**Cordless pool cleaning robot: product brief**

**Who and why**
- Owners of private pools with flat or gently sloping floors want leaves, sand and dust gone without a hose, a mains cable or an hour with a pole. Walls and steps are not asked for.
- We already make pool parts on our own lines. This product must run there at 30,000 a year, and new tooling must pay back on it.

**What it must do**
- Go over the floor of a 12 x 5 m pool at least twice per charge, on slopes up to 15%.
- Run 2 hours per charge.
- Hold 3 litres (3 kg) of wet debris and keep it in when stopped or lifted.
- Catch dust down to 60 microns.
- Show from outside when it needs emptying; empty and rinse without tools.
- Sink and land on its wheels when dropped in, and start by itself.
- Drain within half a minute of being lifted.

**Limits**
- Shelf space: 450 x 400 x 280 mm.
- Mass: 6 kg dry.
- IP68 at 3 m, in chlorinated water and full sun.

**Must fit**
- Our cordless range's rating: 7.4 V, 51 W.
- Its charger: 8.4 V, 2 A, barrel plug 5.5 x 2.5 mm.
- A bare hand, or the pole hook our customers own: 60 mm wide, 15 mm thick.

**Cost**
- Factory cost: 90 euros, battery included, charger excluded.

**Shop and suppliers**
- Our own toolroom and assembly hall, with the usual regional suppliers for sheet metal, castings, machining, rubber, plastics, extrusions, wire goods, textiles, printing and electronics.

**Design reasoning**

**One motor, or three**

The brief asks for floors only, at 51 W and 90 euros. The obvious layout is a suction pump plus two geared track motors. It steers well, but it needs three sealed shafts and three motors, and the tracks take power from the pump. I let the pump's outflow push the robot instead. The wheels only roll, and one shaft leaves the sealed housing. The price is a path that nobody steers.

Two mouths of 112 x 18 mm, one ahead of the axle and one behind, take 6.4 m³/h. That is 0.00178 m³/s through 40 cm², or 0.44 m/s, about three times the sinking speed of a 1 mm sand grain. The nozzle has about 10 cm² free between its guard ribs, so the jet leaves at 1.7 m/s and pushes with 1.78 kg/s x 1.7 m/s = 3 N. At 5.2 kg and an estimated 4.1 litres displaced, the robot weighs 11 N in water; a 15% slope takes 1.6 N of the thrust. Drag at 11 m/min on 0.07 m² of front is about 1.2 N. The plain wheel bearings take about 0.3 N, a little more than the 0.2 N left over, so on the slope it will slow down.

**Turning the jet without a second motor**

At a wall the jet must reverse. Reversing the pump through a second nozzle would flush dirt out of the filters. A small motor on the nozzle would need another seal and more leads. The impeller already leaves swirl in the water, so I let it drag the jet head round, with an estimated 0.08 N m.

That is little, so friction decides the bearing. The jet's 1.5 kPa on the 79 mm opening under the head lifts it with about 7 N. Carried on a ring of 42 mm radius, at a friction of 0.2, that costs 0.06 N m and the head hardly turns. On the flange of an 11 mm acetal bush it costs 0.01. The large slip ring below therefore only guides the head and closes the gap.

A stainless pendulum flap hangs in the jet. Flow swings it 35 degrees, and its tooth drops in front of one of two opposite lugs. When the pump pauses the flap falls back, and a soft start carries the head past the lug to the next, half a turn on. Four magnets in the left wheel pulse a reed sensor every 88 mm, so a stopped wheel tells the controller to pause.

To vary the track, the two front rollers swivel 15 degrees each way on 19 mm of trail. Trailing, they run straight; leading, they fall to one side, and a tie bar makes it the same side.

**The pump and its dry room**

The brushed motor gives 0.12 N m at 2,900 rpm, and the 42 mm impeller should need 0.11, so there is no gearbox. The controller limits it at 0.16. Of 51 W, 36 W reaches the shaft; about 13 W heats the motor. A 4 mm plastic wall over the 44 mm face at the pump's eye would need some 170 K to pass that. The motor therefore sits bonded in a die-cast aluminium mount whose coated face is wetted. The mount also lines up two lip seals with the shaft.

The housing is a polycarbonate cup and lid on a 3 mm O-ring squeezed by 23%. At 3 m, 30 kPa on the 104 mm floor gives 1.24 x 0.03 x 52²/4² = 6 MPa, and the floor's holes and seal recesses may raise that to some 20 MPa locally, about a third of polycarbonate's yield stress. The nuts' preload comes on top, and lasting load in pool water can crack it well below yield; both must be worked out before release.

Ten 18650 cells stand in a horseshoe under the motor mount, with a C-shaped board above them at the cup's mouth, where every plug can be reached. The open rear takes the leads down. Only the two sensor leads leave the housing, through a silicone bung, and no cable crosses a moving joint.

**Dirt, air and balance**

Debris lies in the tray between its floor and a 150 micron screen 63 mm above the pool floor; behind that is 0.26 m² of pleated 50 micron cloth. Silicone flaps shut the mouths when the flow stops. Four umbrella valves drain the lifted robot through their own mesh. Soft whiskers lead dirt toward the mouths. Their lips stand 1.5 mm off the floor, because touching they would carry part of the robot's small weight.

Trapped air matters at 11 N: half a litre lifts 5 N. A 4 mm bleed hole empties the top of the cartridge's room, and two 3 mm vents the space behind the skirt.

The jet acts about 80 mm above the middle of the drag, which gives 0.24 N m to lift the nose in reverse. Two steel weights pull with 3.1 N in water, 134 mm ahead of the axle: 0.41 N m. Floats on the rear fins help. A 0.2 litre foam float under the front of the deck stops those weights from landing the robot on its nose. But its 1.9 N at 130 mm also lift the nose with 0.25 N m, which leaves the weights 0.16 against the jet. The whole balance in water must be worked out, with heavier weights if it fails.

**Making 30,000 a year**

At this volume nearly everything is injection moulded. A thermoformed cover would have cheaper tooling, but the inner baffle, screw bosses and latch ledges would all be bonded on. Moulded in ASA, which stands the sun unpainted, they come in one shot. Core and cavity meet in the grip slot, so the cover's mould needs no slide. The tray is clear polycarbonate, so the owner sees the dirt; two slides form its stub axles, and the latch holes are drilled. The wheels are polypropylene with the tyre moulded on. Wheels, rollers, forks and jet head run on or in acetal, which needs no grease. The screen's mesh and the flaps are die-cut. Motor, pack, cartridge, seals and screws are bought.

Four latches join cover and tray. The sponge gasket pushes with 1.1 m x 4 mm x 15 kPa = 66 N, 17 N per latch before the cartridge's seals add theirs. It also takes up the moulding tolerances.

**Assembly and service**

The motor goes into its mount and the mount into the lid. Switch, socket, pack and board go into the cup; the leads are plugged, the battery last, and the unit is closed and leak-tested. Crown and unit are screwed into the cover from below; impeller, diffuser and jet head follow from above, then the fins. The tray is fitted out separately. The owner opens four latches, lifts the cover and takes out cartridge and screen. The impeller comes out from above with a screwdriver, once cap, jet head and diffuser are off.

**Against the brief**

- **Run time, 2 h: to be tested** in a full discharge. Ten cells of 2.6 Ah would give 7.4 V x 13 Ah = 96 Wh, and at a steady 51 W that is only 113 minutes. Two more cells would close it, but they cost money and take much of the gap for the leads. So the ten cells hold 3 Ah each: 7.4 V x 15 Ah = 111 Wh, or 131 minutes, at a higher price per cell. That is over the 100 Wh up to which transport rules are eased for lithium-ion packs, so the robot is packed, marked and shipped as class 9 dangerous goods.
- **Two passes of 60 m²: to be tested.** 112 mm x 11 m/min x 131 min = 161 m², but an unsteered path overlaps unevenly.
- **15% slope: to be tested.** After friction the sums are 0.1 N short at 11 m/min; the slower climb must be worked out.
- **Debris, 3 litres: not shown.** The estimated 3.04 litres have no reserve; the room must be measured in the model, and the screen raised if it is short. Keeping it in when lifted is to be tested, and with it the four latches, which then carry the full tray.
- **60 microns: to be tested.** The cloth is rated 50 microns, but the cartridge's two foam seals must hold as well.
- **Visible dirt and emptying without tools: met**, with a clear tray and four latches opened by hand.
- **Landing on its wheels and self-start: to be tested** in a tank. Water contacts start the pump after 30 s.
- **Draining in half a minute: to be tested**; I estimate 15 s.
- **Size: met**, at 388 x 355 x 245 mm over rollers and fins, of 450 x 400 x 280. **Mass: met**, at 5.2 kg of 6.
- **IP68 at 3 m: to be tested** on the closed unit.
- **Chlorine and sun: to be tested**, above all on the clear polycarbonate, which can yellow.
- **7.4 V and the charger: met**, with two cells in series and a 5.5 x 2.5 mm socket. **51 W: not shown.** The impeller's estimate leaves only 0.01 N m below the motor's rating, and the controller's 9 A would allow 67 W; that limit must drop to 6.9 A.
- **Hand and hook: met.** The slot is about 27.5 mm deep at its middle and open underneath. Over the hook's 60 mm it keeps about 24.7 mm for the 15.
- **30,000 a year: not shown.** The processes suit it, but the hours on our lines and the tooling's payback have yet to be worked out.
- **90 euros: not costed.** The single motor, the swirl-driven head and the slide-free cover mould serve it. It must be costed with the 3 Ah cells before release.
- The only off switch is underneath, so the robot must be lifted out to stop it by hand. That stays open: it needs a stop within reach from above, or the buyer's answer.

design.py (build123d, millimetres) builds the pieces and their assembly, and ends with product, the parts list, where each made piece names the folder of its shop programs. Its other words: bodies: what moves as one, the first standing still; joins: how the copies of a body hold; joints: a tree, each at 0 in the pose drawn; holds_by: the pair that keeps a setting, or hand, or load; stops: copies that meet at the end of a range; loops: pins that close a linkage; rolls: how it runs on the floor; cables: drawn only; order: each copy with the way it comes from, and how far; show: about six seconds of the product at work; along: threaded on before the wire is fixed; in_place: wound, tied or threaded where it sits; limbs: a latch, tab or flap that bends as part of its piece; yearly: how many are made in a year; spec: the ratings, loads, sizes and flows of such a product; drives: what moves each axis; tools: tool points with their payload. Part 1 of 3:

FILE: design.py
"""Cordless jet-driven pool floor robot. z up, guide rollers at the front (-y), wheel axle along x."""

from functools import cache
from math import atan2, ceil, cos, degrees, hypot, radians, sin, sqrt, tan

from build123d import *


DRAFT = tan(radians(1))
RIB_DRAFT = tan(radians(0.6))
PILOT = {2.2: 1.75, 2.9: 2.3, 3.5: 2.8, 4.2: 3.3}  # cored holes for thread-forming screws
CLEAR = {2.2: 2.5, 2.9: 3.2, 3.5: 3.9, 4: 4.5, 4.2: 4.6}  # their clearance holes

# Body plan: a half circle in front, three arcs that draw the rear out for the grip
BODY_R = 177.5
EGG_SIDE, EGG_REAR = 36, 48  # centres of the side arcs and of the rear arc

# Cover
COVER_WALL, SKIRT_WALL = 3.5, 3
DECK = [(70, 148.5), (135, 142), (160, 133), (177, 96)]  # control points (r, z) from the crown to the crease
FENDER_RISE, FENDER_SPAN, FENDER_BEARING = 19, 27, 92
SKIRT_Z, SKIRT_DRAFT = 80, tan(radians(1.5))
APRON_Z, APRON_HALF = 47, 63
ARCH_R = 60
TRIM_R, TRIM_DEEP, TRIM_ARC, TRIM_GAP = (140, 147), 1.8, 92, 0.4
GRIP = [(-50, 138, 3), (-38, 117, 16), (38, 117, 16), (50, 138, 3), (0, 151, 160)]
GRIP_LIP_Z, GRIP_BAY = 124, (58, 115.5, 20)  # the slot's collar; half width, front and corner of the bay under it
BAFFLE_R, BAFFLE_X, BAFFLE_TIP = 162, 144, 1.6  # inner wall that presses the screen down
LATCH_BEARINGS = [46, -46, 128, -128]  # of the skirt's normal, from the front
NOTCH_HALF, NOTCH_Z = 24.5, 88
LEDGE_Z, BEAD_H, RECESS_HALF, RECESS_DEEP = 92.5, 0.9, 12.5, 7
VENT_AT, VENT_D = (149.5, 1), 3  # under each fin, it lets the air out from behind the skirt
BLEED_AT, BLEED_D = (0, 110.5), 4  # between crown and grip, it lets the air out of the top of the cartridge's room
FLOAT_R, FLOAT_ARC, FLOAT_Z, FLOAT_CORNER = (114, 154), 39, 104, 3  # the nose float, under the front of the deck
FLOAT_PEG_R, FLOAT_PEG_BEARINGS, FLOAT_PEG_Z, FLOAT_GRIP = 128, (25, -25), 121, 0.4  # two pegs

# Crown
LOBES, LOBE_PITCH_R, LOBE_FOOT_R = 12, 81.5, 21.5
LOBE_HUB, LOBE_SWEEP, LOBE_HALF = (58, 129), 28, 15
CROWN_WALL, CROWN_R, CROWN_TOP, CROWN_FOOT_Z = 3.5, 66, 174.5, 145.5
FLANGE_R, FLANGE_Z, FLANGE_SEAT_R = 109, 128, 106
CROWN_SCREW_R, PEG_D, PEG_BEARING = 98, 3, 45  # a peg clocks the crown in the cover
HANGER_R, HANGER_D, HANGER_PILOT = 72, 8, 1
CUSP_BEARINGS, UNIT_BEARINGS = range(15, 360, 60), range(30, 360, 60)  # of two screw rings
HANGER_BEARINGS = [45, 165, 255]  # uneven, so that the unit hangs one way only
EYE_R, LIP_Z = 14.5, 122  # the pump's inlet; the lip that seals on the cartridge
LEAD_BEARING = -90  # the lobe that the sensor leads pass

# Jet head
HEAD_R, HEAD_TOP, HEAD_FLAT_R, HEAD_WALL = 58, 204, 47, 2.5
HEAD_FLOOR_Z, HEAD_SEAM_Z = 177, 179.5
HEAD_TURN = -34
NOZZLE_HALF, NOZZLE_ROOT_HALF, NOZZLE_END = 30.5, 35, 72
NOZZLE_RIBS, NOZZLE_RIB_PITCH = 5, 8.6
HEAD_BOSS_R, HEAD_BOSS_BEARINGS = 53.5, [0, 52, -52, 112, -112]
CAP_R, CAP_Z, DOME_R = 27, 202, 14.5
SPIGOT_R, HEAD_BORE_R, BUSH_FLANGE_R, REBATE_Z = 3.5, 5.5, 7.5, 200.5  # upper bearing, slim so that the swirl turns it easily
DIFFUSER_R, DIFFUSER_BORE_R, DIFFUSER_ROOF_Z, DIFFUSER_SCREW_R = 37.4, 28.6, 194, 33.5
SLIP_R, HEAD_PLAY, HEAD_LIFT = 39.5, 0.3, 0.5  # radial and axial play
LUG_R, LUG_TOP, LUG_SLOPE, LUG_LEAD = (33.3, 37.1), 197.5, 8, 5.5  # the two stops of the catch; degrees ahead of the jet's line
DIFFUSER_VANE = [(-2, -24), (-1, -30.6), (6, -32, 15), (13, -31.4), (13, -29.6), (4.2, -29, 2), (2.6, -24)]
CATCH_Y, CATCH_Z, CATCH_PIN_D = 43, 199.7, 2.5
CATCH_TOOTH, CATCH_ARM, CATCH_BOB, CATCH_HALF, CATCH_RAKE, CATCH_SWING = 10, 13.5, 6, 12, 25, 35
CATCH_PIN_HALF, CATCH_FLOAT = 15, 0.2  # the pin's ends, and their play in the posts
CATCH_TILT = 45 - CATCH_RAKE / 2  # the flap is moulded with tooth and arm sloping alike
IMPELLER_R, IMPELLER_VANES, IMPELLER_Z = 21, 6, (175.5, 191, 193)  # vane tips, back plate, top
IMPELLER_SWEEP = [(9, 0), (14.8, -40), (IMPELLER_R - 0.5, -72)]  # radius and bearing along a vane

# Fins: rows of (y, ridge z, ridge's outer x, foot of the flank x, outer end x)
FIN_ROWS = [(-40, 137, 147, 151, 166), (-20, 144, 143, 148, 167), (0, 154, 140, 146, 167), (20, 163, 136, 145, 167),
            (40, 175, 133, 144, 167), (60, 191, 131, 142, 162), (80, 214, 131, 140, 156), (100, 238, 131, 138, 149)]
FIN_WALL, FIN_X, FIN_LEVEL, FIN_GAP = 2.8, 119, 190, 0.3
FIN_PLAN = [(FIN_X, 98, 4), (FIN_X, 68, 8), (137, -27, 5), (160, -37, 7), (163, 38, 60), (149, 82, 30), (140, 98, 4)]
FIN_BEHIND = [(76, 60), (80, 166), (85, 208), (91.5, 222), (92.5, 245), (170, 245), (170, 60)]  # y, z: what the foot leaves free for the pod
FIN_SCREWS = [(154.5, -13.5), (144.5, 16.5)]
FIN_BOSS, FIN_BOSS_TOP = (117, 62), 164
BLADE_SCREWS = [(74, 174), (74, 184), (74, 194)]  # y, z
GUSSETS, GUSSET = [(70, 169), (70, 179), (70, 189)], (18, 7)  # between the screws: y, z; length and height
POD_AT, POD_SLOPE = (132, 198), 41  # y, z of its middle; degrees that its axis rises
POD_RIM, POD_FACET = (69, 12, 62, 48), (58, 6, 40, 26)  # rhombs: tip and its radius, side and its radius
POD_THICK, POD_WALL, POD_LID_Z, POD_NECK, POD_GROOVE = 21, 2.4, (3, 5), 3.6, 1.2
POD_TAB_W, POD_BARB = 13, 0.45
LEAF_T, LEAF_INSET = 4, 1.9
BLADE_LONG, BLADE_WIDE, BLADE_TURN, BLADE_AT = 106, 34, -5, (2, -1)

# Tray
TRAY_WALL, TRAY_TOP, TRAY_TOP_R, TRAY_LEAD = 3.2, 86, 173, 1
TRAY_EDGE_Z, STEP_Z, STEP = 22, 53.5, 4.4  # the wall steps in, and makes a ledge for the screen
TRAY_Z, TRAY_FLAT_R = 15, 148
WELL_X = 152
BAY_HALF, BAY_Z = 36, 40  # pocket for the rollers
SLEEVE_R, SLEEVE_TOP = 57.4, 54  # the sealed unit passes through it
SEAT_BEARINGS, SEAT_Z = [27, -27, 64, -64, 116, -116, 145, -145], 52  # ribs that stop the screen before its gasket is crushed
INLET_Y, INLET_HALF, INLET_Z, INLET_WALL = 92, (56, 9), (10, 30), 3
FLAP_T, FLAP_SCREW_X, FLAP_SCREW_Y, FLAP_LIFT, STRIP_T = 1.5, 36, 72, 35, 3
STRIP_COLLAR, FLAP_HOLE = (5.6, 1.2), 5.8  # the collars hold the flap's squeeze to a fifth
DRAINS = [(80, -96), (-80, -96), (80, 116), (-80, 116)]
DRAIN_R, DRAIN_HOLE, DRAIN_WINDOW_R, DRAIN_SPOKES = 20, 4.2, (5, 17), 6
WEIGHT, WEIGHTS_AT, WEIGHT_Z = (32, 28), [(55, -128), (-55, -128)], 21.5
WEIGHT_TAP, WEIGHT_DRILL = 11, 14
WHISKER_HUB_Y, WHISKER_FOOT, WHISKER_LIP = 8.5, 11.5, (1.5, 0.5)  # the lip's height over the floor, before the wheels take up their play, and half width
WHISKER_KEY, WHISKER_CLAMP_Z = (4, 3), 12  # half sizes of the boss that clocks it and takes the screw's force
WHISKER_BLADE = [(-50, 9, 1.6), (-9, TRAY_Z, 2.1), (9, TRAY_Z, 2.1), (30, 9, 2), (62, 6, 2)]  # x, upper edge, half width
WHISKERS = [((109, -88), -32), ((-109, 108), 148), ((-83, -48), -114), ((83, 68), 66)]  # root, heading
LATCH_HINGE, LATCH_HALF, LATCH_T, LATCH_TOP = (1.8, 54), 20, 2.5, 102
LATCH_RIB_PITCH, LATCH_RIB_Z, LATCH_BAR_Z = 17, 64, 78
RIVET_D, RIVET_HOLE, LATCH_GRIP, ROLLER_GRIP = 3, 3.1, 45.8, 24.5  # the pins of latches and rollers
CHEEK_T, LATCH_SWING, LATCH_TAIL = 3, 80, 6.2
HOOK_HALF, HOOK_ROOT_R, BARB_Y, BARB_SLOPE = 9, 0.8, 4.3, 35  # the latch's hook; the barb's back, which lets go under a finger

# Filters
SCREEN_Z, SCREEN_T, SCREEN_PLAY = 62, 2.5, 0.7
SCREEN_WEB, SCREEN_RIM, SCREEN_WEB_TOP = (1.8, 4.2), 12, 67  # its web and inner flange, measured in from the baffle
MESH_Z = 63  # the face that takes the mesh, with three litres of room for debris under it
RIM_GASKET = 4  # square sponge, squeezed by a third; it takes up the latches' tolerance
SCREEN_SPOKES, HORN_H, MESH_T, MESH_HOLE_R = 12, 8, 0.5, 62.5
CARTRIDGE_R, CARTRIDGE_Z, PLEATS = (72, 106, 110), (70, 119.5), 88  # bore, lower cap, upper cap
CARTRIDGE_CAP, GASKET_T, COLLAR_R, COLLAR_H, TOP_SEAL = 2, 3, 59.1, 5, (6, 4)  # its foam seals are squeezed by a third

# Wheels and rollers
WHEEL_R, WHEEL_W, WHEEL_X, WHEEL_Y = 56, 20, 155, 6
RIM_R, DISC_R, DISC_T, INLAY_R, TREAD_RIBS, TYRE_KEYS = 51, 47.5, 3.2, (40, 44), 60, 8
RIM_TAPER = 0.3
HUB_CAP_R, WHEEL_PIN_D, STUB_D, STUB_END = 15, 17, 12, 10
HUB_PLUG_D, HUB_LID_R, HUB_LID_T, HUB_BEAD, HUB_LUGS = 12.6, 8.5, 1.3, 0.31, 3
MAGNETS, MAGNET_R, MAGNET, MAGNET_Z = 4, 31, (12, 6), 2  # north and south face the sensor in turn
MAGNET_SOCKET_D, MAGNET_LID_T = 15.6, 1
ROLLER_R, ROLLER_W, ROLLER_HUB_W, ROLLER_X = 17.5, 10, 16, 19
FORK_Y, FORK_TRAIL, FORK_HALF, FORK_HEEL = -150, 19, 12, 13.5
FORK_SWING, FORK_TOP, FORK_BRIDGE_Z, FORK_NOSE = 15, 36, 33, 7
KINGPIN, KINGPIN_Z, FORK_COLLAR = (4, 16, 6), 48.5, (7, 0.5)  # shoulder, its length, thread's length; the thrust collar
TIE_ARM, TIE_PEG_D, TIE_T = 9.5, 4, 3
WASHER = (4.3, 12, 1)  # ISO 7093 M4

# Sealed unit
UNIT_WALL, UNIT_R, UNIT_SEAM_Z, UNIT_FLANGE_R, UNIT_FLANGE_T = 4, 58, 131, 64, 4
CUP_Z, CUP_FOOT_Z, CUP_FLANGE_T = 26, 17, 4.5
UNIT_SCREW_R, LID_ROOF_Z, LID_R = 68, 161, 55
ORING, ORING_GROOVE = (114, 3), (4, 2.3)
MOTOR_D, MOTOR_LONG, MOTOR_Z, MOTOR_PILOT, MOTOR_SCREW_X = 48, 72, 152.5, (17.5, 4.5), 14.5  # 895 can
SHAFT_D, SHAFT_FLAT, SHAFT_END = 5, 4.5, 190
SEAL, SEAL_OVER = (5, 10, 4), 0.2  # DIN 3760: the seat is 10 H8, and the rubber case is made oversize
MOUNT_HALF, MOUNT_CORNER, MOUNT_T, MOUNT_SCREW_R, MOUNT_RING, MOUNT_GROOVE = 29, 13, 3, 32, (48, 2), (2.7, 1.5)  # flange of the motor mount and its O-ring
MOUNT_FACE_R, MOUNT_FACE_Z, MOUNT_SLEEVE_Z, MOUNT_WALL = 21.8, 158.5, 116, 2.4  # its wetted face, and its sleeve round the can
BUNG_R, BUNG_D, BUNG_HOLE, BUNG_Z, BUNG_SCREW_X = 43.5, 15, 12.4, (152, 159), 11.5  # the sensor's plug passes the hole
LEAD_D, LEAD_PITCH = 2.5, 4
CELL_D, CELL_BEARINGS, CELL_RING_R, PACK_H = 18.6, range(-117, 130, 26), 42, 68  # sleeved 18650 cells
PACK_RIB_BEARINGS, PAD_T, PAD_SQUEEZE, PAD_R = [0, 52, -52, 104, -104], 5, 1.5, (35, 49)
CRADLE_T, CRADLE_R, KEY_R, KEY_HALF = 2.4, 53.2, 51.8, 0.8  # a key in the cup clocks cradle and lid
BOARD_R, BOARD_ARC, BOARD_Z, BOARD_T = (26, 50), 145, 112, 1.6  # a C round the motor, open at the rear for the leads
BOARD_HOLE_R, BOARD_HOLE_BEARINGS, SOCKET_R = 45.8, [-113, -8, 108], 36
PLUGS = {"VH": (3.96, 9.8, 9.7, 11, 16.7), "XH": (2.5, 7.4, 5.75, 7, 9.8)}  # JST: pitch, socket's width, depth and height, mated height
POSTS = {"VH": (1.14, 3.7, 9.4), "XH": (0.64, 3.4, 6.2)}  # JST: square, tail, height
CRIMPS, CRIMP_Z, CRIMP_DEEP = {"VH": (2.7, 3.2), "XH": (1.7, 2)}, 2.8, 1  # JST contacts: section, foot, depth in the plug
HEADER_HOLES = {"VH": [(-1.98, 0, 1.7), (1.98, 0, 1.7), (3.48, -3.4, 1.45)], "XH": [(-1.25, 0, 1), (1.25, 0, 1)]}  # JST: x, y, diameter
POWER_SOCKETS = {"battery": -134, "motor": -84, "sensor": 79}  # bearings
SIGNAL_SOCKETS = {"switch": 98, "water": 111, "charge": 124, "thermistor": 137}
BUTTON_AT, PORT_AT, CONTACTS_AT = (-14, 33), (14, 33), [(-16, 0), (16, 0)]
PANEL_D, PANEL_FLAT, PANEL_FLANGE, PANEL_RING, PANEL_SEAT = 12, 11, 18, (12, 1.5), (15.8, 1.15)  # M12 necks with a flat
PORT_COLLAR_D, STRAP_LONG, STRAP_BEARING, STRAP_T, STRAP_EYE, STRAP_CLAMP = 20, 46, 30, 2, 5.6, 1.7
CONTACT_D, SCREW_RING, SCREW_SEAT, TAG_T, TAG_Y = 4, (4, 1.2), (7, 0.9), 0.4, 6.4  # an O-ring seals each M4 screw through the unit's wall
REED_AT, REED_SCREW_AT, REED_Z = (-135, 0), (-135, -11), (86, 126)


# ---------------------------------------------------------------- sketches and features


def polar(r, bearing):
    """The point r from the axis; bearings count from the front toward +x."""
    return r * sin(radians(bearing)), -r * cos(radians(bearing))


def ring_of(r, first, count):
    return [polar(r, first + 360 * k / count) for k in range(count)]


def turns(bearings):
    return [Rot(0, 0, b) for b in bearings]


def outline(points, z=0, grow=0):
    """A face through corners (x, y) or (x, y, radius), offset outward by grow."""
    spots = [Vector(p[0], p[1], z) for p in points]
    hand = 1 if sum(a.cross(b).Z for a, b in zip(spots, spots[1:] + spots[:1])) > 0 else -1
    corners = []
    for k, (p, here) in enumerate(zip(points, spots)):
        come, go = (here - spots[k - 1]).normalized(), (spots[(k + 1) % len(spots)] - here).normalized()
        out = (come + go).cross(Vector(0, 0, hand)) / (1 + come.dot(go))
        here, bulge = here + out * grow, 1 if come.cross(go).Z * hand > 0 else -1
        if len(p) == 2:
            corners.append([here])
            continue
        radius = max(p[2] + bulge * grow, 0.2)
        back = radius * tan(radians(come.get_angle(go)) / 2)
        corners.append([here - come * back, here - (out - out.normalized()) * radius * bulge, here + go * back])
    edges = []
    for corner, following in zip(corners, corners[1:] + corners[:1]):
        edges += [Edge.make_three_point_arc(*corner)] if len(corner) == 3 else []
        edges.append(Edge.make_line(corner[-1], following[0]))
    return Face(Wire(edges))


def oblong(x0, x1, y0, y1, radius=0):
    return [(x, y, radius)[: 3 if radius else 2] for x, y in [(x0, y0), (x1, y0), (x1, y1), (x0, y1)]]


def turn(profile, mode=Mode.ADD):
    """Revolves a profile of (r, z) corners about Z."""
    revolve(Plane.XZ * outline(profile), Axis.Z, mode=mode)


def horseshoe(profile, half, mode=Mode.ADD):
    """Revolves a profile of (r, z) corners from the front to a bearing on each side."""
    revolve(Rot(0, 0, -90 - half) * (Plane.XZ * outline(profile)), Axis.Z, 2 * half, mode=mode)


def across(profile, x0, x1, mode=Mode.ADD):
    """Extrudes a profile of (y, z) corners along X."""
    extrude(Plane.YZ * outline(profile, x0), x1 - x0, dir=(1, 0, 0), mode=mode)


def wall(points, z0, z1, draft=DRAFT, grow=0, mode=Mode.ADD):
    """A drafted extrusion, true to its outline at z0 and narrower toward z1 (wider, if the draft is negative)."""
    add(Solid.make_loft([outline(points, z, grow - draft * abs(z - z0)).outer_wire() for z in (z0, z1)], True), mode=mode)


def pin(d, z0, z1, draft=DRAFT, mode=Mode.ADD):
    """A boss or cored hole of diameter d at z0, narrower toward z1 (wider, if the draft is negative)."""
    base, high = Plane((0, 0, z0), x_dir=(1, 0, 0), z_dir=(0, 0, z1 - z0)), abs(z1 - z0)
    add(Solid.make_cone(d / 2, d / 2 - draft * high, high, base) if draft else Solid.make_cylinder(d / 2, high, base), mode=mode)


def bore(d, z0, z1, draft=0):
    pin(d, z0, z1, draft, Mode.SUBTRACT)


def egg(r, z):
    """The body's plan at front radius r."""
    side, span = r + EGG_SIDE, hypot(EGG_SIDE, EGG_REAR)
    x, y = side * EGG_SIDE / span - EGG_SIDE, side * EGG_REAR / span
    mid_x, mid_y = side * cos(radians(25)) - EGG_SIDE, side * sin(radians(25))
    arcs = [[(-r, 0), (0, -r), (r, 0)], [(r, 0), (mid_x, mid_y), (x, y)], [(x, y), (0, EGG_REAR + side - span), (-x, y)], [(-x, y), (-mid_x, mid_y), (-r, 0)]]
    return Face(Wire([Edge.make_three_point_arc(*[(*p, z) for p in arc]) for arc in arcs]))


def egg_wall(rows, mode=Mode.ADD):
    """The body's plan, ruled through rows of (front radius, z)."""
    loft([egg(r, z) for r, z in rows], ruled=True, mode=mode)


def on_skirt(bearing):
    """The place on the skirt whose normal has that bearing: x along the skirt, y inward."""
    if abs(bearing) <= 90:
        return Rot(0, 0, bearing) * Pos(0, -BODY_R)
    if abs(bearing) <= 90 + degrees(atan2(EGG_REAR, EGG_SIDE)):
        return Pos(-EGG_SIDE if bearing > 0 else EGG_SIDE, 0) * Rot(0, 0, bearing) * Pos(0, -BODY_R - EGG_SIDE)
    return Pos(0, EGG_REAR) * Rot(0, 0, bearing) * Pos(0, hypot(EGG_SIDE, EGG_REAR) - BODY_R - EGG_SIDE)


LATCH_PLACES = [on_skirt(b) for b in LATCH_BEARINGS]
WHEEL_PLACES = [Pos(s * WHEEL_X, WHEEL_Y, WHEEL_R) * Rot(0, s * 90, 0) for s in (1, -1)]
LOBE_TURNS = turns(360 * k / LOBES for k in range(LOBES))
CROWN_SCREWS, HANGERS, UNIT_SCREWS = [[polar(r, b) for b in bearings] for r, bearings in ((CROWN_SCREW_R, CUSP_BEARINGS), (HANGER_R, HANGER_BEARINGS), (UNIT_SCREW_R, UNIT_BEARINGS))]
DIFFUSER_SCREWS, MOUNT_SCREWS = ring_of(DIFFUSER_SCREW_R, 90, 2), ring_of(MOUNT_SCREW_R, 45, 4)
HEAD_BOSSES = [polar(HEAD_BOSS_R, b) for b in HEAD_BOSS_BEARINGS]
FLAP_SCREWS = [(s * FLAP_SCREW_X, t * FLAP_SCREW_Y) for t in (-1, 1) for s in (-1, 1)]
FORK_SPOTS = [(ROLLER_X, FORK_Y), (-ROLLER_X, FORK_Y)]
PEG_AT = polar(CROWN_SCREW_R, PEG_BEARING)
FLOAT_PEGS = [polar(FLOAT_PEG_R, b) for b in FLOAT_PEG_BEARINGS]


# ---------------------------------------------------------------- cover


def deck_point(t, bearing):
    """Radius and height of the deck, from t = 0 at the crown to t = 1 at the crease."""
    weights = ((1 - t) ** 3, 3 * t * (1 - t) ** 2, 3 * t * t * (1 - t), t**3)
    r, z = (sum(w * p[i] for w, p in zip(weights, DECK)) for i in (0, 1))
    off = min(abs(abs(bearing) - FENDER_BEARING) / FENDER_SPAN, 1)
    z += FENDER_RISE * cos(radians(90 * off)) ** 2 * max((t - 0.55) / 0.45, 0) ** 1.4
    share = min(max((t - 0.1) / 0.55, 0), 1)
    c, d = (v * share * share * (3 - 2 * share) for v in (EGG_SIDE, EGG_REAR))
    ux, uy = polar(1, abs(bearing))
    if uy > 0 and c:
        reach = lambda x, y, radius: x * ux + y * uy + sqrt((x * ux + y * uy) ** 2 - x * x - y * y + radius * radius)
        side = reach(-c, 0, r + c)
        r = side if side * uy * c <= (side * ux + c) * d else reach(0, d, r + c - hypot(c, d))
    return r, z


def deck_z(x, y, offset=0):
    """Height of the deck at a place, or of a surface that lies offset above it."""
    if offset:
        slope = hypot(deck_z(x + 0.5, y) - deck_z(x - 0.5, y), deck_z(x, y + 0.5) - deck_z(x, y - 0.5))
        return deck_z(x, y) + offset * hypot(1, slope)
    bearing, low, high = degrees(atan2(x, -y)), -0.1, 1.2
    for _ in range(32):
        t = (low + high) / 2
        low, high = (t, high) if deck_point(t, bearing)[0] < hypot(x, y) else (low, t)
    return deck_point(t, bearing)[1]


@cache
def cover_skin(inset=0):
    """Deck, shoulder, fenders and skirt as one solid; with inset, the room under that wall."""
    bearings = [(5 * k + 292.5) % 360 - 180 for k in range(72)]
    closed = lambda points: Wire([Edge.make_spline(points, periodic=True, parameters=list(range(len(points) + 1)))])
    rings = []
    for t in (k / 18 for k in range(20)):
        spots = [polar(deck_point(t, b)[0] - inset * t * t, b) for b in bearings]
        rings.append(closed([(x, y, round(deck_z(x, y, -inset), 1 if t == 0 else 3)) for x, y in spots]))
    base = closed([(*polar(deck_point(1, b)[0] + 15, b), APRON_Z - 15) for b in bearings])
    dome = Shell([Face(rings[0]), *Shell.make_loft(rings).faces(), *Shell.make_loft([rings[-1], base], True).faces(), Face(base)])
    with BuildPart() as skin:
        add(Solid(dome).fix())
        egg_wall([(skirt_r(z) - min(inset, SKIRT_WALL), z) for z in (APRON_Z - 2 - inset, 160)], Mode.INTERSECT)
    return skin.part


def skirt_r(z):
    return BODY_R - SKIRT_DRAFT * (z - SKIRT_Z)


def fin_seat(x, y):
    """Height of the pad that a fin's screw draws the foot onto."""
    return round(deck_z(x - 5, y) + 0.6, 1)


def trim_band(side=0, up=0, down=0):
    """Section of the trim strip, which follows the deck."""
    (r0, r1), z0, z1 = TRIM_R, deck_z(0, -TRIM_R[0]), deck_z(0, -TRIM_R[1])
    top = lambda r: z0 + (z1 - z0) * (r - r0) / (r1 - r0)
    corners = [(r0 - side, -TRIM_DEEP - down), (r1 + side, -TRIM_DEEP - down), (r1 + side + up * DRAFT, up), (r0 - side - up * DRAFT, up)]
    return Plane.XZ * outline([(r, top(r) + dz) for r, dz in corners])


@cache
def latch_recess(grow=0):
    """The finger recess in which a latch hooks, with the bead on its ledge."""
    with BuildPart() as recess:
        wall(oblong(-RECESS_HALF, RECESS_HALF, -10, RECESS_DEEP, 3), LEDGE_Z - grow, 125, -2 * DRAFT, grow)
        if not grow:
            across([(1.2, LEDGE_Z), (3.5, LEDGE_Z + BEAD_H), (4.2, LEDGE_Z + BEAD_H), (4.7, LEDGE_Z)], -7, 7, Mode.SUBTRACT)
    return recess.part


@cache
def cover_openings():
    """The scalloped opening for the crown, the holes for the fins' rear screws, and the vents."""
    with BuildPart() as openings:
        pin(2 * LOBE_PITCH_R - 4, 137, 155, -DRAFT)
        with Locations(*ring_of(LOBE_PITCH_R, 0, LOBES)):
            pin(2 * LOBE_FOOT_R, 137, 155, -DRAFT)
        with Locations(*[(s * FIN_BOSS[0], FIN_BOSS[1]) for s in (1, -1)]):
            pin(CLEAR[3.5], fin_seat(*FIN_BOSS) - 5, 150, -DRAFT)
        with Locations(*[(s * VENT_AT[0], VENT_AT[1]) for s in (1, -1)]):
            pin(VENT_D, deck_z(*VENT_AT) - 7, deck_z(*VENT_AT) + 3, -DRAFT)
        with Locations(BLEED_AT):
            pin(BLEED_D, deck_z(*BLEED_AT) - COVER_WALL - 1, deck_z(*BLEED_AT) + 3, -DRAFT)
    return openings.part


@cache
def cover_outside():
    with BuildPart() as outside:
        add(cover_skin())
        wall(GRIP, 140, GRIP_LIP_Z, 2 * DRAFT, mode=Mode.SUBTRACT)  # grip slot: fingers or the pole's hook pass through it and under its collar
        wall(GRIP, 140, 150, -2 * DRAFT, mode=Mode.SUBTRACT)
        with Locations(*LATCH_PLACES):
            add(latch_recess(), mode=Mode.SUBTRACT)
        for start in (-90 + TRIM_GAP, -90 - TRIM_GAP - TRIM_ARC):  # grooves for the trim strips
            revolve(Rot(0, 0, start) * trim_band(0.15, 3, 0.1), Axis.Z, TRIM_ARC, mode=Mode.SUBTRACT)
        for x, y in [*FIN_SCREWS, FIN_BOSS]:  # pads for the fins
            seat = fin_seat(x, y)
            with Locations((x, y), (-x, y)):
                pin(9, seat, seat - 6, -DRAFT)
                if (x, y) != FIN_BOSS:
                    bore(PILOT[4.2], seat, seat - 13.5, RIB_DRAFT)
        add(cover_openings(), mode=Mode.SUBTRACT)
    return outside.part


def basin(z0, z1, grow, draft=0):
    """The room within the baffle's middle line, flat beside the wheels and drawn in round the grip; offset by grow at z0, narrower toward z1."""
    half, front, corner = GRIP_BAY
    with BuildPart() as room:
        egg_wall([(BAFFLE_R + grow, z0), (BAFFLE_R + grow - draft * abs(z1 - z0), z1)])
        wall(oblong(-BAFFLE_X, BAFFLE_X, -250, 250), z0, z1, draft, grow, Mode.INTERSECT)
        wall(oblong(-half, half, front, 250, corner), z0, z1, -draft, -grow, Mode.SUBTRACT)
    return room.part


@cache
def baffle():
    """The inner wall that parts screened water from the pool and presses the screen down."""
    top, tip = 145, BAFFLE_TIP / 2
    root = tip + RIB_DRAFT * (top - SCREEN_Z)
    with BuildPart() as tail:  # it goes on behind the grip's bay, with a gap at each end for the water
        egg_wall([(BAFFLE_R + tip, SCREEN_Z), (BAFFLE_R + root, top)])
        egg_wall([(BAFFLE_R - tip, SCREEN_Z), (BAFFLE_R - root, top)], Mode.SUBTRACT)
        wall(oblong(15 - GRIP_BAY[0], GRIP_BAY[0] - 15, GRIP_BAY[1], 250), SCREEN_Z, top, -DRAFT, mode=Mode.INTERSECT)
    with BuildPart() as ring:
        add(basin(SCREEN_Z, top, tip, -RIB_DRAFT))
        add(basin(SCREEN_Z, top, -tip, RIB_DRAFT), mode=Mode.SUBTRACT)
        add(tail.part)
    return ring.part


@cache
def cover_room():
    with BuildPart() as room:
        add(cover_skin(COVER_WALL))
        add(baffle(), mode=Mode.SUBTRACT)
        wall(GRIP, GRIP_LIP_Z, 150, -DRAFT, SKIRT_WALL - 0.6, Mode.SUBTRACT)
        with Locations(*LATCH_PLACES):
            add(latch_recess(LEDGE_Z - NOTCH_Z - 1), mode=Mode.SUBTRACT)
        boss_z = FLANGE_Z + CROWN_WALL
        with Locations(*CROWN_SCREWS):  # bosses for the crown
            pin(8, boss_z, 150, -DRAFT, Mode.SUBTRACT)
            pin(PILOT[3.5], boss_z, boss_z + 11, RIB_DRAFT)
        turn([(FLANGE_SEAT_R - 0.9, boss_z), (FLANGE_SEAT_R + 0.9, boss_z), (FLANGE_SEAT_R + 1.2, 150), (FLANGE_SEAT_R - 1.2, 150)], Mode.SUBTRACT)  # rib that shuts on the crown's flange
        with Locations(PEG_AT):
            pin(PEG_D, FLANGE_Z + 0.8, 150, -RIB_DRAFT, Mode.SUBTRACT)
            pin(PEG_D, FLANGE_Z + 0.8, FLANGE_Z, 0.6, Mode.SUBTRACT)
        with Locations(*FLOAT_PEGS):  # pegs for the nose float
            pin(PEG_D, FLOAT_PEG_Z + 1, 150, -RIB_DRAFT, Mode.SUBTRACT)
            pin(PEG_D, FLOAT_PEG_Z + 1, FLOAT_PEG_Z, 0.8, Mode.SUBTRACT)
        with Locations(REED_SCREW_AT):  # boss for the wheel sensor
            pin(7, REED_Z[1], 150, -DRAFT, Mode.SUBTRACT)
            pin(PILOT[2.9], REED_Z[1], REED_Z[1] + 8, RIB_DRAFT)
        for x, y in FIN_SCREWS:  # bosses under the fins' pads
            with Locations((x, y), (-x, y)):
                pin(9.4, fin_seat(x, y) - 16, 150, -DRAFT, Mode.SUBTRACT)
        with Locations(*[(s * FIN_BOSS[0], FIN_BOSS[1]) for s in (1, -1)]):  # seats for their rear screws
            pin(8, fin_seat(*FIN_BOSS) - 4.5, 125, -DRAFT)
            pin(9.6, fin_seat(*FIN_BOSS) - 4.5, 150, -DRAFT, Mode.SUBTRACT)
    return room.part


@cache
def cover_hem():
    """All that lies under the skirt's edge: the apron hangs in front, arches and latch notches rise in it."""
    with BuildPart() as notch:
        wall(oblong(-NOTCH_HALF, NOTCH_HALF, -60, 8), NOTCH_Z, 40, -3 * DRAFT)
    with BuildPart() as hem:
        edge = [(-260, SKIRT_Z), (-APRON_HALF - 2, SKIRT_Z, 6), (-APRON_HALF + 2, APRON_Z, 9), (APRON_HALF - 2, APRON_Z, 9), (APRON_HALF + 2, SKIRT_Z, 6), (260, SKIRT_Z)]
        extrude(Plane.XZ * outline([*edge, (260, 0), (-260, 0)], 100), 160, dir=(0, -1, 0))
        wall(oblong(-260, 260, -100, 260), 0, SKIRT_Z, 0)
        with Locations(*LATCH_PLACES):
            add(notch.part)
        with Locations(*WHEEL_PLACES):
            pin(2 * ARCH_R, -3, 105, 0)
        egg_wall([(BAFFLE_R + 5, APRON_Z), (BAFFLE_R + 5, SKIRT_Z + 10)], Mode.SUBTRACT)
    return hem.part


def make_cover():
    with BuildPart() as cover:
        add(cover_outside())
        add(cover_hem(), mode=Mode.SUBTRACT)
        add(cover_room(), mode=Mode.SUBTRACT)
    return cover.part


def make_trim_strip():
    with BuildPart() as strip:
        revolve(Rot(0, 0, 0.1 - TRIM_ARC / 2) * trim_band(), Axis.Z, TRIM_ARC - 0.2)
    return strip.part


def make_nose_float():
    """Rigid closed-cell foam (EPP, 45 g/l), pushed onto two pegs under the deck. In water it offsets the trim weights,
    so that the robot comes down on its wheels and not on its nose."""
    (inner, outer), top = FLOAT_R, DECK[0][1]
    ceiling = lambda r: (r, round(deck_z(0, -r, -COVER_WALL), 1))
    with BuildPart() as block:
        horseshoe([(inner, FLOAT_Z), (outer, FLOAT_Z), (*ceiling(outer - 0.5), FLOAT_CORNER), ceiling(outer - 13), ceiling(FLOAT_PEG_R), (*ceiling(inner + 1), FLOAT_CORNER)], FLOAT_ARC + 1)
        wall([(0, 0), polar(2 * outer, FLOAT_ARC), polar(2 * outer, -FLOAT_ARC)], FLOAT_Z, top, 2 * DRAFT, mode=Mode.INTERSECT)  # drafts its ends
        with Locations(*FLOAT_PEGS):
            bore(PEG_D - FLOAT_GRIP, FLOAT_PEG_Z - 1, top, -RIB_DRAFT)
    return block.part


# ---------------------------------------------------------------- crown, pump and jet head


@cache
def crown_skin(inset=0):
    """The ring with its twelve lobes, each a water channel on a flared foot; with inset, the room inside."""
    foot, half, ease = LOBE_FOOT_R - 0.3 - inset, LOBE_HALF - inset, 0.4 * inset
    with BuildPart() as lobe:
        with BuildSketch(Plane.XY.offset(LOBE_HUB[1])) as tread:
            with BuildLine():
                Polyline((-half, -LOBE_HUB[0] - LOBE_SWEEP), (-half - 0.8, -LOBE_HUB[0]), (half + 0.8, -LOBE_HUB[0]), (half, -LOBE_HUB[0] - LOBE_SWEEP))
                ThreePointArc((half, -LOBE_HUB[0] - LOBE_SWEEP), (0, -LOBE_HUB[0] - LOBE_SWEEP - half + 0.3), (-half, -LOBE_HUB[0] - LOBE_SWEEP))
            make_face()
        revolve(tread.sketch, Axis((0, -LOBE_HUB[0], LOBE_HUB[1]), (-1, 0, 0)), 90)
        flare = [(0, FLANGE_Z + 1 - inset), (foot + 0.25, FLANGE_Z + 1 - inset), (foot, CROWN_FOOT_Z - ease), (foot - 13, CROWN_FOOT_Z - ease + 11), (0, CROWN_FOOT_Z - ease + 11)]
        revolve(Pos(0, -LOBE_PITCH_R) * Rot(0, 0, 90) * (Plane.XZ * outline(flare)), Axis((0, -LOBE_PITCH_R, 0), (0, 0, 1)))
    with BuildPart() as skin:
        r, top, web, low = CROWN_R - inset, CROWN_TOP - inset, CROWN_FOOT_Z + 3.5 - inset, FLANGE_Z + 1 - inset
        turn([(0, low), (80.4 - ease, low), (80 - ease, web), (r + 0.3, web), (r - 0.2, top, 2.5 - inset / 2), (0, top)])
        with Locations(*LOBE_TURNS):
            add(lobe.part)
    return skin.part


@cache
def crown_outside():
    with BuildPart() as outside:
        add(crown_skin())
        pin(2 * FLANGE_R, FLANGE_Z, FLANGE_Z + CROWN_WALL)  # flange under the deck
        pin(2 * DIFFUSER_BORE_R - 0.3, CROWN_TOP, CROWN_TOP + 1)  # pilot for the diffuser
        bore(2 * IMPELLER_R + 2.5, CROWN_TOP, CROWN_TOP + 1, -DRAFT)
        with Locations(*DIFFUSER_SCREWS):
            bore(PILOT[2.9], CROWN_TOP, CROWN_TOP - 7.5)
    return outside.part


@cache
def crown_room():
    seat = UNIT_SEAM_Z + UNIT_FLANGE_T - HANGER_PILOT
    with BuildPart() as rib:
        wall(oblong(-1, 1, -CROWN_R + 1, -CROWN_R + 7), CROWN_TOP, 153, RIB_DRAFT)
    with BuildPart() as room:
        add(crown_skin(CROWN_WALL))
        with Locations(*HANGERS):  # the sealed unit hangs on these
            pin(HANGER_D, seat, 149, -DRAFT, Mode.SUBTRACT)
            pin(PILOT[3.5], seat, seat + 11.5, RIB_DRAFT)
        with Locations(*DIFFUSER_SCREWS):
            pin(6.4, CROWN_TOP - 9.5, CROWN_TOP, -DRAFT, Mode.SUBTRACT)
        with Locations(*turns(CUSP_BEARINGS)):
            add(rib.part, mode=Mode.SUBTRACT)
    return room.part


def make_crown():
    with BuildPart() as lip:  # seals on the cartridge; two slots grip the sensor leads
        turn([(FLANGE_SEAT_R - 1.6, FLANGE_Z), (FLANGE_SEAT_R - 1.4, LIP_Z), (FLANGE_SEAT_R + 1.4, LIP_Z), (FLANGE_SEAT_R + 1.6, FLANGE_Z)])
        with Locations(*[Rot(0, 0, LEAD_BEARING) * Pos(s * LEAD_PITCH / 2, 0) for s in (1, -1)]):
            wall(oblong(0.05 - LEAD_D / 2, LEAD_D / 2 - 0.05, -120, -95), FLANGE_Z - 3 + LEAD_D / 2, LIP_Z - 1, -RIB_DRAFT, mode=Mode.SUBTRACT)
    with BuildPart() as crown:
        add(crown_outside())
        add(crown_room(), mode=Mode.SUBTRACT)
        add(lip.part)
        bore(2 * EYE_R, CROWN_TOP, CROWN_TOP - CROWN_WALL - 1, -0.5)  # bell mouth of the pump
        with Locations(*CROWN_SCREWS):
            bore(CLEAR[3.5], FLANGE_Z, FLANGE_Z + CROWN_WALL)
        with Locations(PEG_AT):
            bore(PEG_D + 0.3, FLANGE_Z, FLANGE_Z + CROWN_WALL, -DRAFT)
    return crown.part


def make_impeller():
    """Open radial impeller with backward-curved vanes; it turns anticlockwise from above, and lifts 6.4 m3/h by 7.5 kPa for 0.11 N m."""
    tips, back, top = IMPELLER_Z

    def vane_section(z, thick):
        sides = [[(*polar(r, b + s * degrees(thick / r)), z) for r, b in IMPELLER_SWEEP] for s in (-0.9, 0.9)]
        return Face(Wire([Edge.make_three_point_arc(*sides[0]), Edge.make_line(sides[0][2], sides[1][2]), Edge.make_three_point_arc(*sides[1][::-1]), Edge.make_line(sides[1][0], sides[0][0])]))

    with BuildPart() as vane:
        loft([vane_section(tips, 1.7), vane_section(back, 2.4)], ruled=True)
        turn([(9.3, back), (11, tips), (IMPELLER_R - 1, tips), (IMPELLER_R - 0.7, back)], Mode.INTERSECT)
    with BuildPart() as impeller:
        turn([(0, tips), (4.9, tips), (5.3, back), (IMPELLER_R, back), (IMPELLER_R, top), (0, top)])
        with PolarLocations(0, IMPELLER_VANES):
            add(vane.part)
        with BuildSketch(Plane.XY.offset(tips)):  # the motor shaft and its flat
            Circle(SHAFT_D / 2 + 0.05)
            with Locations((SHAFT_FLAT - SHAFT_D / 2 + 0.05, 0)):
                Rectangle(2, 6, align=(Align.MIN, Align.CENTER), mode=Mode.SUBTRACT)
        extrude(amount=SHAFT_END - tips, mode=Mode.SUBTRACT)
        bore(SHAFT_D + 0.4, tips, SHAFT_END - 7, DRAFT)
        bore(SHAFT_D + 1.2, tips, tips + 0.5, 1)
        bore(2.8, SHAFT_END, top)
    return impeller.part


def make_diffuser():
    """The fixed cage round the impeller, with the spigot that the head turns on. Its vanes lie along the swirl, and leave 0.08 N m of it
    for the head; the lugs' faces lean back, so that the catch lets go when the flow stops."""
    base, roof, shoulder = CROWN_TOP + 3, DIFFUSER_ROOF_Z + HEAD_WALL, REBATE_Z - HEAD_WALL
    with BuildPart() as vane:
        wall(DIFFUSER_VANE, base - 1, roof, RIB_DRAFT)
        extrude(Plane.XZ * outline([(3.5, roof + 1), (7, roof - 6), (15, roof - 8), (15, roof + 1)]), 40, both=True, mode=Mode.SUBTRACT)  # the catch passes over it
    with BuildPart() as lug:
        face = 1.3 + 7 * tan(radians(LUG_SLOPE))
        extrude(Plane.XZ * outline([(-face - 0.3, base - 1), (-face, LUG_TOP - 7), (-1.3, LUG_TOP), (1.3, LUG_TOP), (6, base - 1)]), DIFFUSER_R, dir=(0, -1, 0))
        turn([(LUG_R[0] - 0.2, base - 1), (LUG_R[1], base - 1), (LUG_R[1] - 0.25, LUG_TOP), (LUG_R[0] + 0.05, LUG_TOP)], Mode.INTERSECT)
    with BuildPart() as diffuser:
        pin(2 * DIFFUSER_R, CROWN_TOP, base)
        with Locations(*turns([58, 122, -58, -122])):
            add(vane.part)
        with Locations(*turns([LUG_LEAD, LUG_LEAD + 180])):
            add(lug.part)
        bore(2 * DIFFUSER_BORE_R, CROWN_TOP, DIFFUSER_ROOF_Z, 2 * DRAFT)
        turn([(0, roof - 0.6), (3.2, roof - 0.6), (3.3, DIFFUSER_ROOF_Z), (27.6, DIFFUSER_ROOF_Z), (27.5, roof), (BUSH_FLANGE_R + 0.4, roof), (BUSH_FLANGE_R + 0.3, shoulder),
              (SPIGOT_R, shoulder), (SPIGOT_R - 0.07, CAP_Z + 1.9), (SPIGOT_R - 0.5, CAP_Z + 2.3), (0, CAP_Z + 2.3)])
        bore(PILOT[2.9], roof - 0.6, CAP_Z + 3)
        with Locations(*DIFFUSER_SCREWS):
            bore(CLEAR[2.9], CROWN_TOP, base)
    return diffuser.part


def make_slip_ring():
    """Guides the head's floor and closes the gap under it; the head's weight and lift go through the upper bearing."""
    inner, flange = DIFFUSER_R + 0.15, HEAD_FLOOR_Z - HEAD_LIFT
    with BuildPart() as ring:
        turn([(inner + 0.05, CROWN_TOP), (SLIP_R + 4.5, CROWN_TOP), (SLIP_R + 4.5, flange), (SLIP_R, flange), (SLIP_R - 0.04, HEAD_SEAM_Z + 0.5), (SLIP_R - 0.5, HEAD_SEAM_Z + 1), (inner - 0.05, HEAD_SEAM_Z + 1)])
    return ring.part


def make_top_bush():
    """Clamped between the diffuser's shoulder and the cap; the head turns on it, and lifts against its flange."""
    inner, outer, low, flange = SPIGOT_R + 0.1, HEAD_BORE_R - HEAD_PLAY / 2, REBATE_Z - HEAD_WALL, REBATE_Z + HEAD_LIFT
    with BuildPart() as bush:
        turn([(inner + 0.3, low), (outer - 0.4, low), (outer - 0.05, low + 0.4), (outer, flange), (BUSH_FLANGE_R, flange), (BUSH_FLANGE_R, CAP_Z), (inner - 0.04, CAP_Z), (inner, low + 0.3)])
    return bush.part


def make_centre_cap():
    with BuildPart() as cap:
        turn([(3.65, CAP_Z), (CAP_R, CAP_Z), (CAP_R - 0.1, CAP_Z + HEAD_WALL, 1), (DOME_R + 0.2, CAP_Z + HEAD_WALL), (DOME_R + 0.15, CAP_Z + HEAD_WALL - 0.8), (3.65, CAP_Z + HEAD_WALL - 0.8)])
    return cap.part


def make_dome():
    z = CAP_Z + HEAD_WALL - 0.8
    with BuildPart() as dome:
        turn([(CLEAR[2.9] / 2, z + 0.9), (3.7, z + 0.9), (3.75, z), (5.6, z), (5.8, z + 2.9), (10, z + 2.3, 2), (DOME_R - 2, z), (DOME_R, z), (DOME_R - 0.05, z + 1), (11, z + 4.2, 5), (3.3, z + 5.4), (3.2, z + 2.9), (CLEAR[2.9] / 2, z + 2.9)])
    return dome.part


@cache
def head_skin(inset=0):
    """The round casing and its nozzle, which points along +y; with inset, the room inside."""
    low, top, ease = HEAD_SEAM_Z - inset, HEAD_TOP - inset, 0.42 * inset

    def throat(half, y):
        side = [(half - inset, low), (half - inset - 0.6, top - 6 + ease), (half - 5.5 - ease, top)]
        return Plane.XZ * outline(side + [(-x, z) for x, z in side[::-1]], -y)

    with BuildPart() as skin:
        turn([(0, low), (HEAD_R + 0.2 - inset, low), (HEAD_R - 0.2 - inset, HEAD_TOP - 10 - ease, 8 - inset), (HEAD_FLAT_R - ease, top, 6 - inset), (0, top)])
        loft([throat(NOZZLE_ROOT_HALF, 25), throat(NOZZLE_HALF, NOZZLE_END + 1)], ruled=True)
        across([(NOZZLE_END + 0.4, HEAD_SEAM_Z - 5), (NOZZLE_END - 2.1, HEAD_TOP + 1), (90, HEAD_TOP + 1), (90, HEAD_SEAM_Z - 5)], -50, 50, Mode.SUBTRACT)
    return skin.part


def catch_point(along, out, swing=0):
    """(y, z) of a point of the catch flap's arm, along it from the pivot and out from its middle."""
    lean = radians(CATCH_RAKE + swing)
    return CATCH_Y + along * sin(lean) + out * cos(lean), CATCH_Z - along * cos(lean) + out * sin(lean)


def make_jet_shell():
    ceiling, low = HEAD_TOP - HEAD_WALL, REBATE_Z - HEAD_WALL
    stop_y, stop_z = catch_point(CATCH_ARM / 2, (CATCH_PIN_D + CATCH_BOB) / 4 - 0.15, CATCH_SWING)
    with BuildPart() as shell:
        add(head_skin())
        add(head_skin(HEAD_WALL), mode=Mode.SUBTRACT)
        pin(2 * (CAP_R + 3), low, ceiling, -DRAFT)  # rebate for the cap, bore for the bush
        bore(2 * CAP_R + 1, REBATE_Z, HEAD_TOP, -DRAFT)
        bore(2 * HEAD_BORE_R, low, REBATE_Z)
        with Locations(*HEAD_BOSSES):
            pin(5.4, HEAD_SEAM_Z, HEAD_TOP - 7, -RIB_DRAFT)
        with GridLocations(NOZZLE_RIB_PITCH, 0, NOZZLE_RIBS, 1):  # guard ribs in the mouth
            wall(oblong(-0.85, 0.85, NOZZLE_END - 10, NOZZLE_END - 2.5), ceiling, HEAD_SEAM_Z + 0.3, RIB_DRAFT)
        wall(oblong(-1, 1, stop_y, stop_y + 4), stop_z, ceiling, -DRAFT)  # stops the catch flap in the jet
        wall(oblong(-2, 2, CATCH_Y - CATCH_TOOTH, CATCH_Y - CATCH_TOOTH + 2.5), CATCH_Z + 1, ceiling, -DRAFT)  # and at rest
        with BuildPart(mode=Mode.ADD):  # the bosses run up into the shoulder
            with Locations(*HEAD_BOSSES):
                pin(5.75, HEAD_TOP - 7, HEAD_TOP, -RIB_DRAFT)
            add(head_skin(1), mode=Mode.INTERSECT)
        with Locations(*HEAD_BOSSES):
            bore(PILOT[2.2], HEAD_SEAM_Z, HEAD_SEAM_Z + 9, RIB_DRAFT)
            bore(2.4, HEAD_TOP, HEAD_SEAM_Z + 11, RIB_DRAFT)
    return shell.part

def make_jet_floor():
    post_x, end, pin_r = CATCH_HALF + 0.5, CATCH_PIN_HALF + CATCH_FLOAT, CATCH_PIN_D / 2 + 0.15
    with BuildPart() as posts:  # bearings for the catch flap; their closed ends take the lug's thrust along its pin
        wall(oblong(post_x, end + 1.7, CATCH_Y - 4, CATCH_Y + 4), HEAD_SEAM_Z, HEAD_TOP - HEAD_WALL - 0.2, RIB_DRAFT)
        across([(CATCH_Y - pin_r, HEAD_TOP), (CATCH_Y - pin_r, CATCH_Z - pin_r, pin_r - 0.05), (CATCH_Y + pin_r, CATCH_Z - pin_r, pin_r - 0.05), (CATCH_Y + pin_r, HEAD_TOP)], 0, end, Mode.SUBTRACT)
        mirror(about=Plane.YZ)
    with BuildPart() as lip:  # locates the shell
        r = HEAD_R - HEAD_WALL
        turn([(r - 1.7, HEAD_SEAM_Z), (r, HEAD_SEAM_Z), (r - 0.1, HEAD_SEAM_Z + 1.4), (r - 0.5, HEAD_SEAM_Z + 2), (r - 1.6, HEAD_SEAM_Z + 2)])
        wall(oblong(-NOZZLE_ROOT_HALF, NOZZLE_ROOT_HALF, 0, 80), HEAD_SEAM_Z, HEAD_TOP, 0, mode=Mode.SUBTRACT)
        with Locations(*HEAD_BOSSES):
            bore(9, HEAD_SEAM_Z, HEAD_TOP)
    with BuildPart() as floor:
        pin(2 * HEAD_R + 0.4, HEAD_SEAM_Z, HEAD_FLOOR_Z)
        wall([(-NOZZLE_ROOT_HALF, 25), (NOZZLE_ROOT_HALF, 25), (NOZZLE_HALF, NOZZLE_END), (-NOZZLE_HALF, NOZZLE_END)], HEAD_SEAM_Z, HEAD_FLOOR_Z)
        add(lip.part)
        add(posts.part)
        bore(2 * (SLIP_R + HEAD_PLAY), HEAD_FLOOR_Z, HEAD_SEAM_Z)
        with Locations(*HEAD_BOSSES):
            bore(CLEAR[2.2], HEAD_FLOOR_Z, HEAD_SEAM_Z)
    return floor.part


def make_catch_flap():
    """A pendulum in the jet. Under two fifths of the flow its bob hangs, and the swirl turns the head past a lug;
    more flow swings it, and its tooth drops and stops the head on the next lug."""
    pivot, bob = CATCH_PIN_D / 2, CATCH_BOB / 2
    with BuildPart() as flap:
        with Locations((0, *polar(CATCH_ARM, 90 - CATCH_TILT))):
            Cylinder(bob, 2 * CATCH_HALF, rotation=(0, 90, 0))
        split(bisect_by=Plane.XZ.offset(0.25 - polar(CATCH_ARM, 90 - CATCH_TILT)[0] - bob))  # a flat for the gate
        Cylinder(pivot, 2 * CATCH_PIN_HALF, rotation=(0, 90, 0))
        with BuildSketch(Plane.YZ):  # arm
            Polygon((0, 0.15 - pivot), (CATCH_ARM, 0.15 - bob), (CATCH_ARM, bob - 0.15), (0, pivot - 0.15), align=None, rotation=-CATCH_TILT)
        extrude(amount=3, both=True)
        with BuildSketch(Plane.YZ):  # tooth
            with Locations(Rot(0, 0, 180 + CATCH_TILT) * Pos(CATCH_TOOTH / 2, 0)):
                SlotCenterToCenter(CATCH_TOOTH, 2)
        extrude(amount=2, both=True)
    return flap.part


# ---------------------------------------------------------------- fins (drawn for the right side, +x)

POD_PLACE = Pos(FIN_X, 0, FIN_LEVEL) * Rot(0, 1, 0) * Pos(0, POD_AT[0], POD_AT[1] - FIN_LEVEL) * Location(Plane.YZ) * Rot(0, 0, POD_SLOPE)


def on_pod(y, z):
    """A point of the fin's side view, in the pod's own plane."""
    p = Vector(y - POD_AT[0], z - POD_AT[1]).rotate(Axis.Z, -POD_SLOPE)
    return p.X, p.Y


def fin_section(y, ridge, ridge_x, flank_x, end_x, inset):
    """Across the foot: the ridge, its round, the flank, the cove and the saddle that lies on the cover."""
    saddle = lambda x: Vector(x, y, deck_z(x, y, FIN_WALL + 1.2 - inset))
    top, cove_x = Vector(ridge_x - 0.9 * inset, y, ridge - 1.2 * inset), (flank_x + end_x) / 2 + 1
    cove, end = saddle(cove_x), saddle(end_x + inset)
    slope = (saddle(cove_x + 0.5) - saddle(cove_x - 0.5)).Z
    corner = cove + Vector(1, 0, slope) * (flank_x - 0.9 * inset - cove_x)
    bend = cove + Vector(1, 0, slope) * (end.X - cove_x) / 2
    flank = corner - top
    start, high, low = top - Vector(4 - inset / 2, 0, 0), top + flank * 0.12, top + flank * 0.55
    back, under = 105 - inset, 80 - inset
    lines = [end, Vector(end.X, y, under), Vector(back, y, under), Vector(back, y, top.Z), start]
    curves = [Edge.make_bezier(start, top, high), Edge.make_line(high, low), Edge.make_bezier(low, corner, cove), Edge.make_bezier(cove, bend, end)]
    return Wire(curves + [Edge.make_line(a, b) for a, b in zip(lines, lines[1:])])


@cache
def fin_skin(inset=0):
    with BuildPart() as skin:
        add(Solid.make_loft([fin_section(*row, inset) for row in FIN_ROWS]))
        wall(FIN_PLAN, 90 - inset, 240, DRAFT, (FIN_LEVEL - 90 + inset) * DRAFT - inset, Mode.INTERSECT)
    return skin.part


@cache
def fin_outside():
    with BuildPart() as outside:
        add(fin_skin())
        with Locations(FIN_BOSS):
            neck = FIN_BOSS_TOP - 3
            pin(8.6, fin_seat(*FIN_BOSS), neck)
            pin(8.6 - 2 * DRAFT * (neck - fin_seat(*FIN_BOSS)), neck, FIN_BOSS_TOP, 0.4)
            bore(3.6, FIN_BOSS_TOP, fin_seat(*FIN_BOSS) + 15, RIB_DRAFT)
        for x, y in FIN_SCREWS:
            seat = fin_seat(x, y)
            with Locations((x, y)):
                pin(14.6, seat + 3, seat - 12, -DRAFT)
                bore(10, seat + 3, seat + 50, -DRAFT)
    return outside.part


@cache
def fin_room():
    with BuildPart() as room:
        add(fin_skin(FIN_WALL))
        for x, y in FIN_SCREWS:  # cups that stand on the cover's pads
            seat = fin_seat(x, y)
            with Locations((x, y)):
                pin(14, seat, seat + 50, -DRAFT, Mode.SUBTRACT)
                pin(9.6, seat, seat - 15, -DRAFT)
        with Locations(FIN_BOSS):
            pin(11.4, fin_seat(*FIN_BOSS), fin_seat(*FIN_BOSS) - 15, -DRAFT)
    return room.part


def fin_side_holes(reach):
    """The blade's screws go in through the flank."""
    with BuildPart() as holes:
        with Locations(*[Pos(FIN_X, y, z) * Rot(0, 90, 0) for y, z in BLADE_SCREWS]):
            pin(CLEAR[2.9], -1, FIN_WALL + 1, 0)
            pin(6.2, FIN_WALL + 0.5, reach - FIN_X, -RIB_DRAFT)
    return holes.part


@cache
def make_fin_foot_right():
    with BuildPart() as foot:
        add(fin_outside())
        add(fin_room(), mode=Mode.SUBTRACT)
        add(Pos(0, 0, FIN_GAP) * cover_skin(), mode=Mode.SUBTRACT)
        across(FIN_BEHIND, 80, 210, Mode.SUBTRACT)
        for x, y in FIN_SCREWS:
            with Locations((x, y)):
                bore(CLEAR[4.2], fin_seat(x, y), fin_seat(x, y) + 4)
        with Locations(FIN_BOSS):
            bore(PILOT[3.5], fin_seat(*FIN_BOSS) - 1, fin_seat(*FIN_BOSS) + 13, RIB_DRAFT)
        add(fin_side_holes(BODY_R), mode=Mode.SUBTRACT)
    return foot.part


def make_fin_foot_left():
    with BuildPart() as foot:
        add(make_fin_foot_right())
        mirror(about=Plane.YZ, mode=Mode.REPLACE)
    return foot.part


def leaf(z, inset=0, sizes=POD_RIM):
    """The pod's outline: a rhomb with round corners."""
    tip, tip_r, side, side_r = sizes
    return outline([(tip, 0, tip_r), (0, side, side_r), (-tip, 0, tip_r), (0, -side, side_r)], z, -inset)


POD_EDGE = degrees(atan2(POD_RIM[2], POD_RIM[0]))
POD_TAB_PLACES = [Rot(0, 0, half) * Pos(0, POD_RIM[2] - POD_RIM[3] / cos(radians(POD_EDGE))) * Rot(0, 0, a) * Pos(along, POD_RIM[3])
                  for half, a, along in ((0, -POD_EDGE, 16), (0, -10, 0), (180, POD_EDGE, -9), (180, -16, 0), (180, -POD_EDGE, 14))]
TONGUE = [(*on_pod(y, z), 4) for y, z in [(68, 168), (100, 163), (100, 218), (68, 199)]]


@cache
def make_fin_blade_right():
    """The leaf that carries the pod, the blade that stands on it, and the tongue that is screwed to the foot."""
    half = BLADE_LONG / 2
    with BuildPart() as blade:
        wall(oblong(-half - 1, half + 1, -1.3, 1.3), -1, -BLADE_WIDE - 2, RIB_DRAFT)
        extrude(Plane.XZ * outline([(-half - 0.4, 0), (0.4 - half, -BLADE_WIDE - 1, 3.5), (half - 0.4, -BLADE_WIDE - 1, 3.5), (half + 0.4, 0)], -3), 6, dir=(0, -1, 0), mode=Mode.INTERSECT)
    with BuildPart() as gusset:
        long, high = GUSSET
        wall(oblong(0, long, -0.9, 0.9), -LEAF_T, -LEAF_T - high, DRAFT)
        extrude(Plane.XZ * outline([(-1, -LEAF_T), (long - 0.5, -LEAF_T), (1, -LEAF_T - high), (-1, -LEAF_T - high)]), 2, both=True, mode=Mode.INTERSECT)
    with BuildPart() as fin:
        loft([leaf(0, LEAF_INSET), leaf(-LEAF_T, LEAF_INSET + 0.05)], ruled=True)
        wall(TONGUE, 0, -LEAF_T)
        with Locations(Pos(*BLADE_AT) * Rot(0, 0, BLADE_TURN)):
            add(blade.part)
        with Locations(*[Pos(*on_pod(*p)) * Rot(0, 0, -POD_SLOPE) for p in GUSSETS]):
            add(gusset.part)
        with Locations(*[on_pod(*p) for p in BLADE_SCREWS]):
            pin(6.8, -LEAF_T, -8.5)
            bore(PILOT[2.9], 0, -8.5)
    return fin.part


def make_fin_blade_left():
    with BuildPart() as fin:
        add(make_fin_blade_right())
        mirror(about=Plane.XZ, mode=Mode.REPLACE)
    return fin.part


@cache
def pod_windows():
    """Through these the mould forms the barbs."""
    with BuildPart() as windows:
        with Locations(*POD_TAB_PLACES):
            wall(oblong(-3.2, 3.2, -LEAF_INSET - POD_BARB - 0.2, 0), -LEAF_T - 0.05, POD_LID_Z[1] + 1, -DRAFT)
    return windows.part
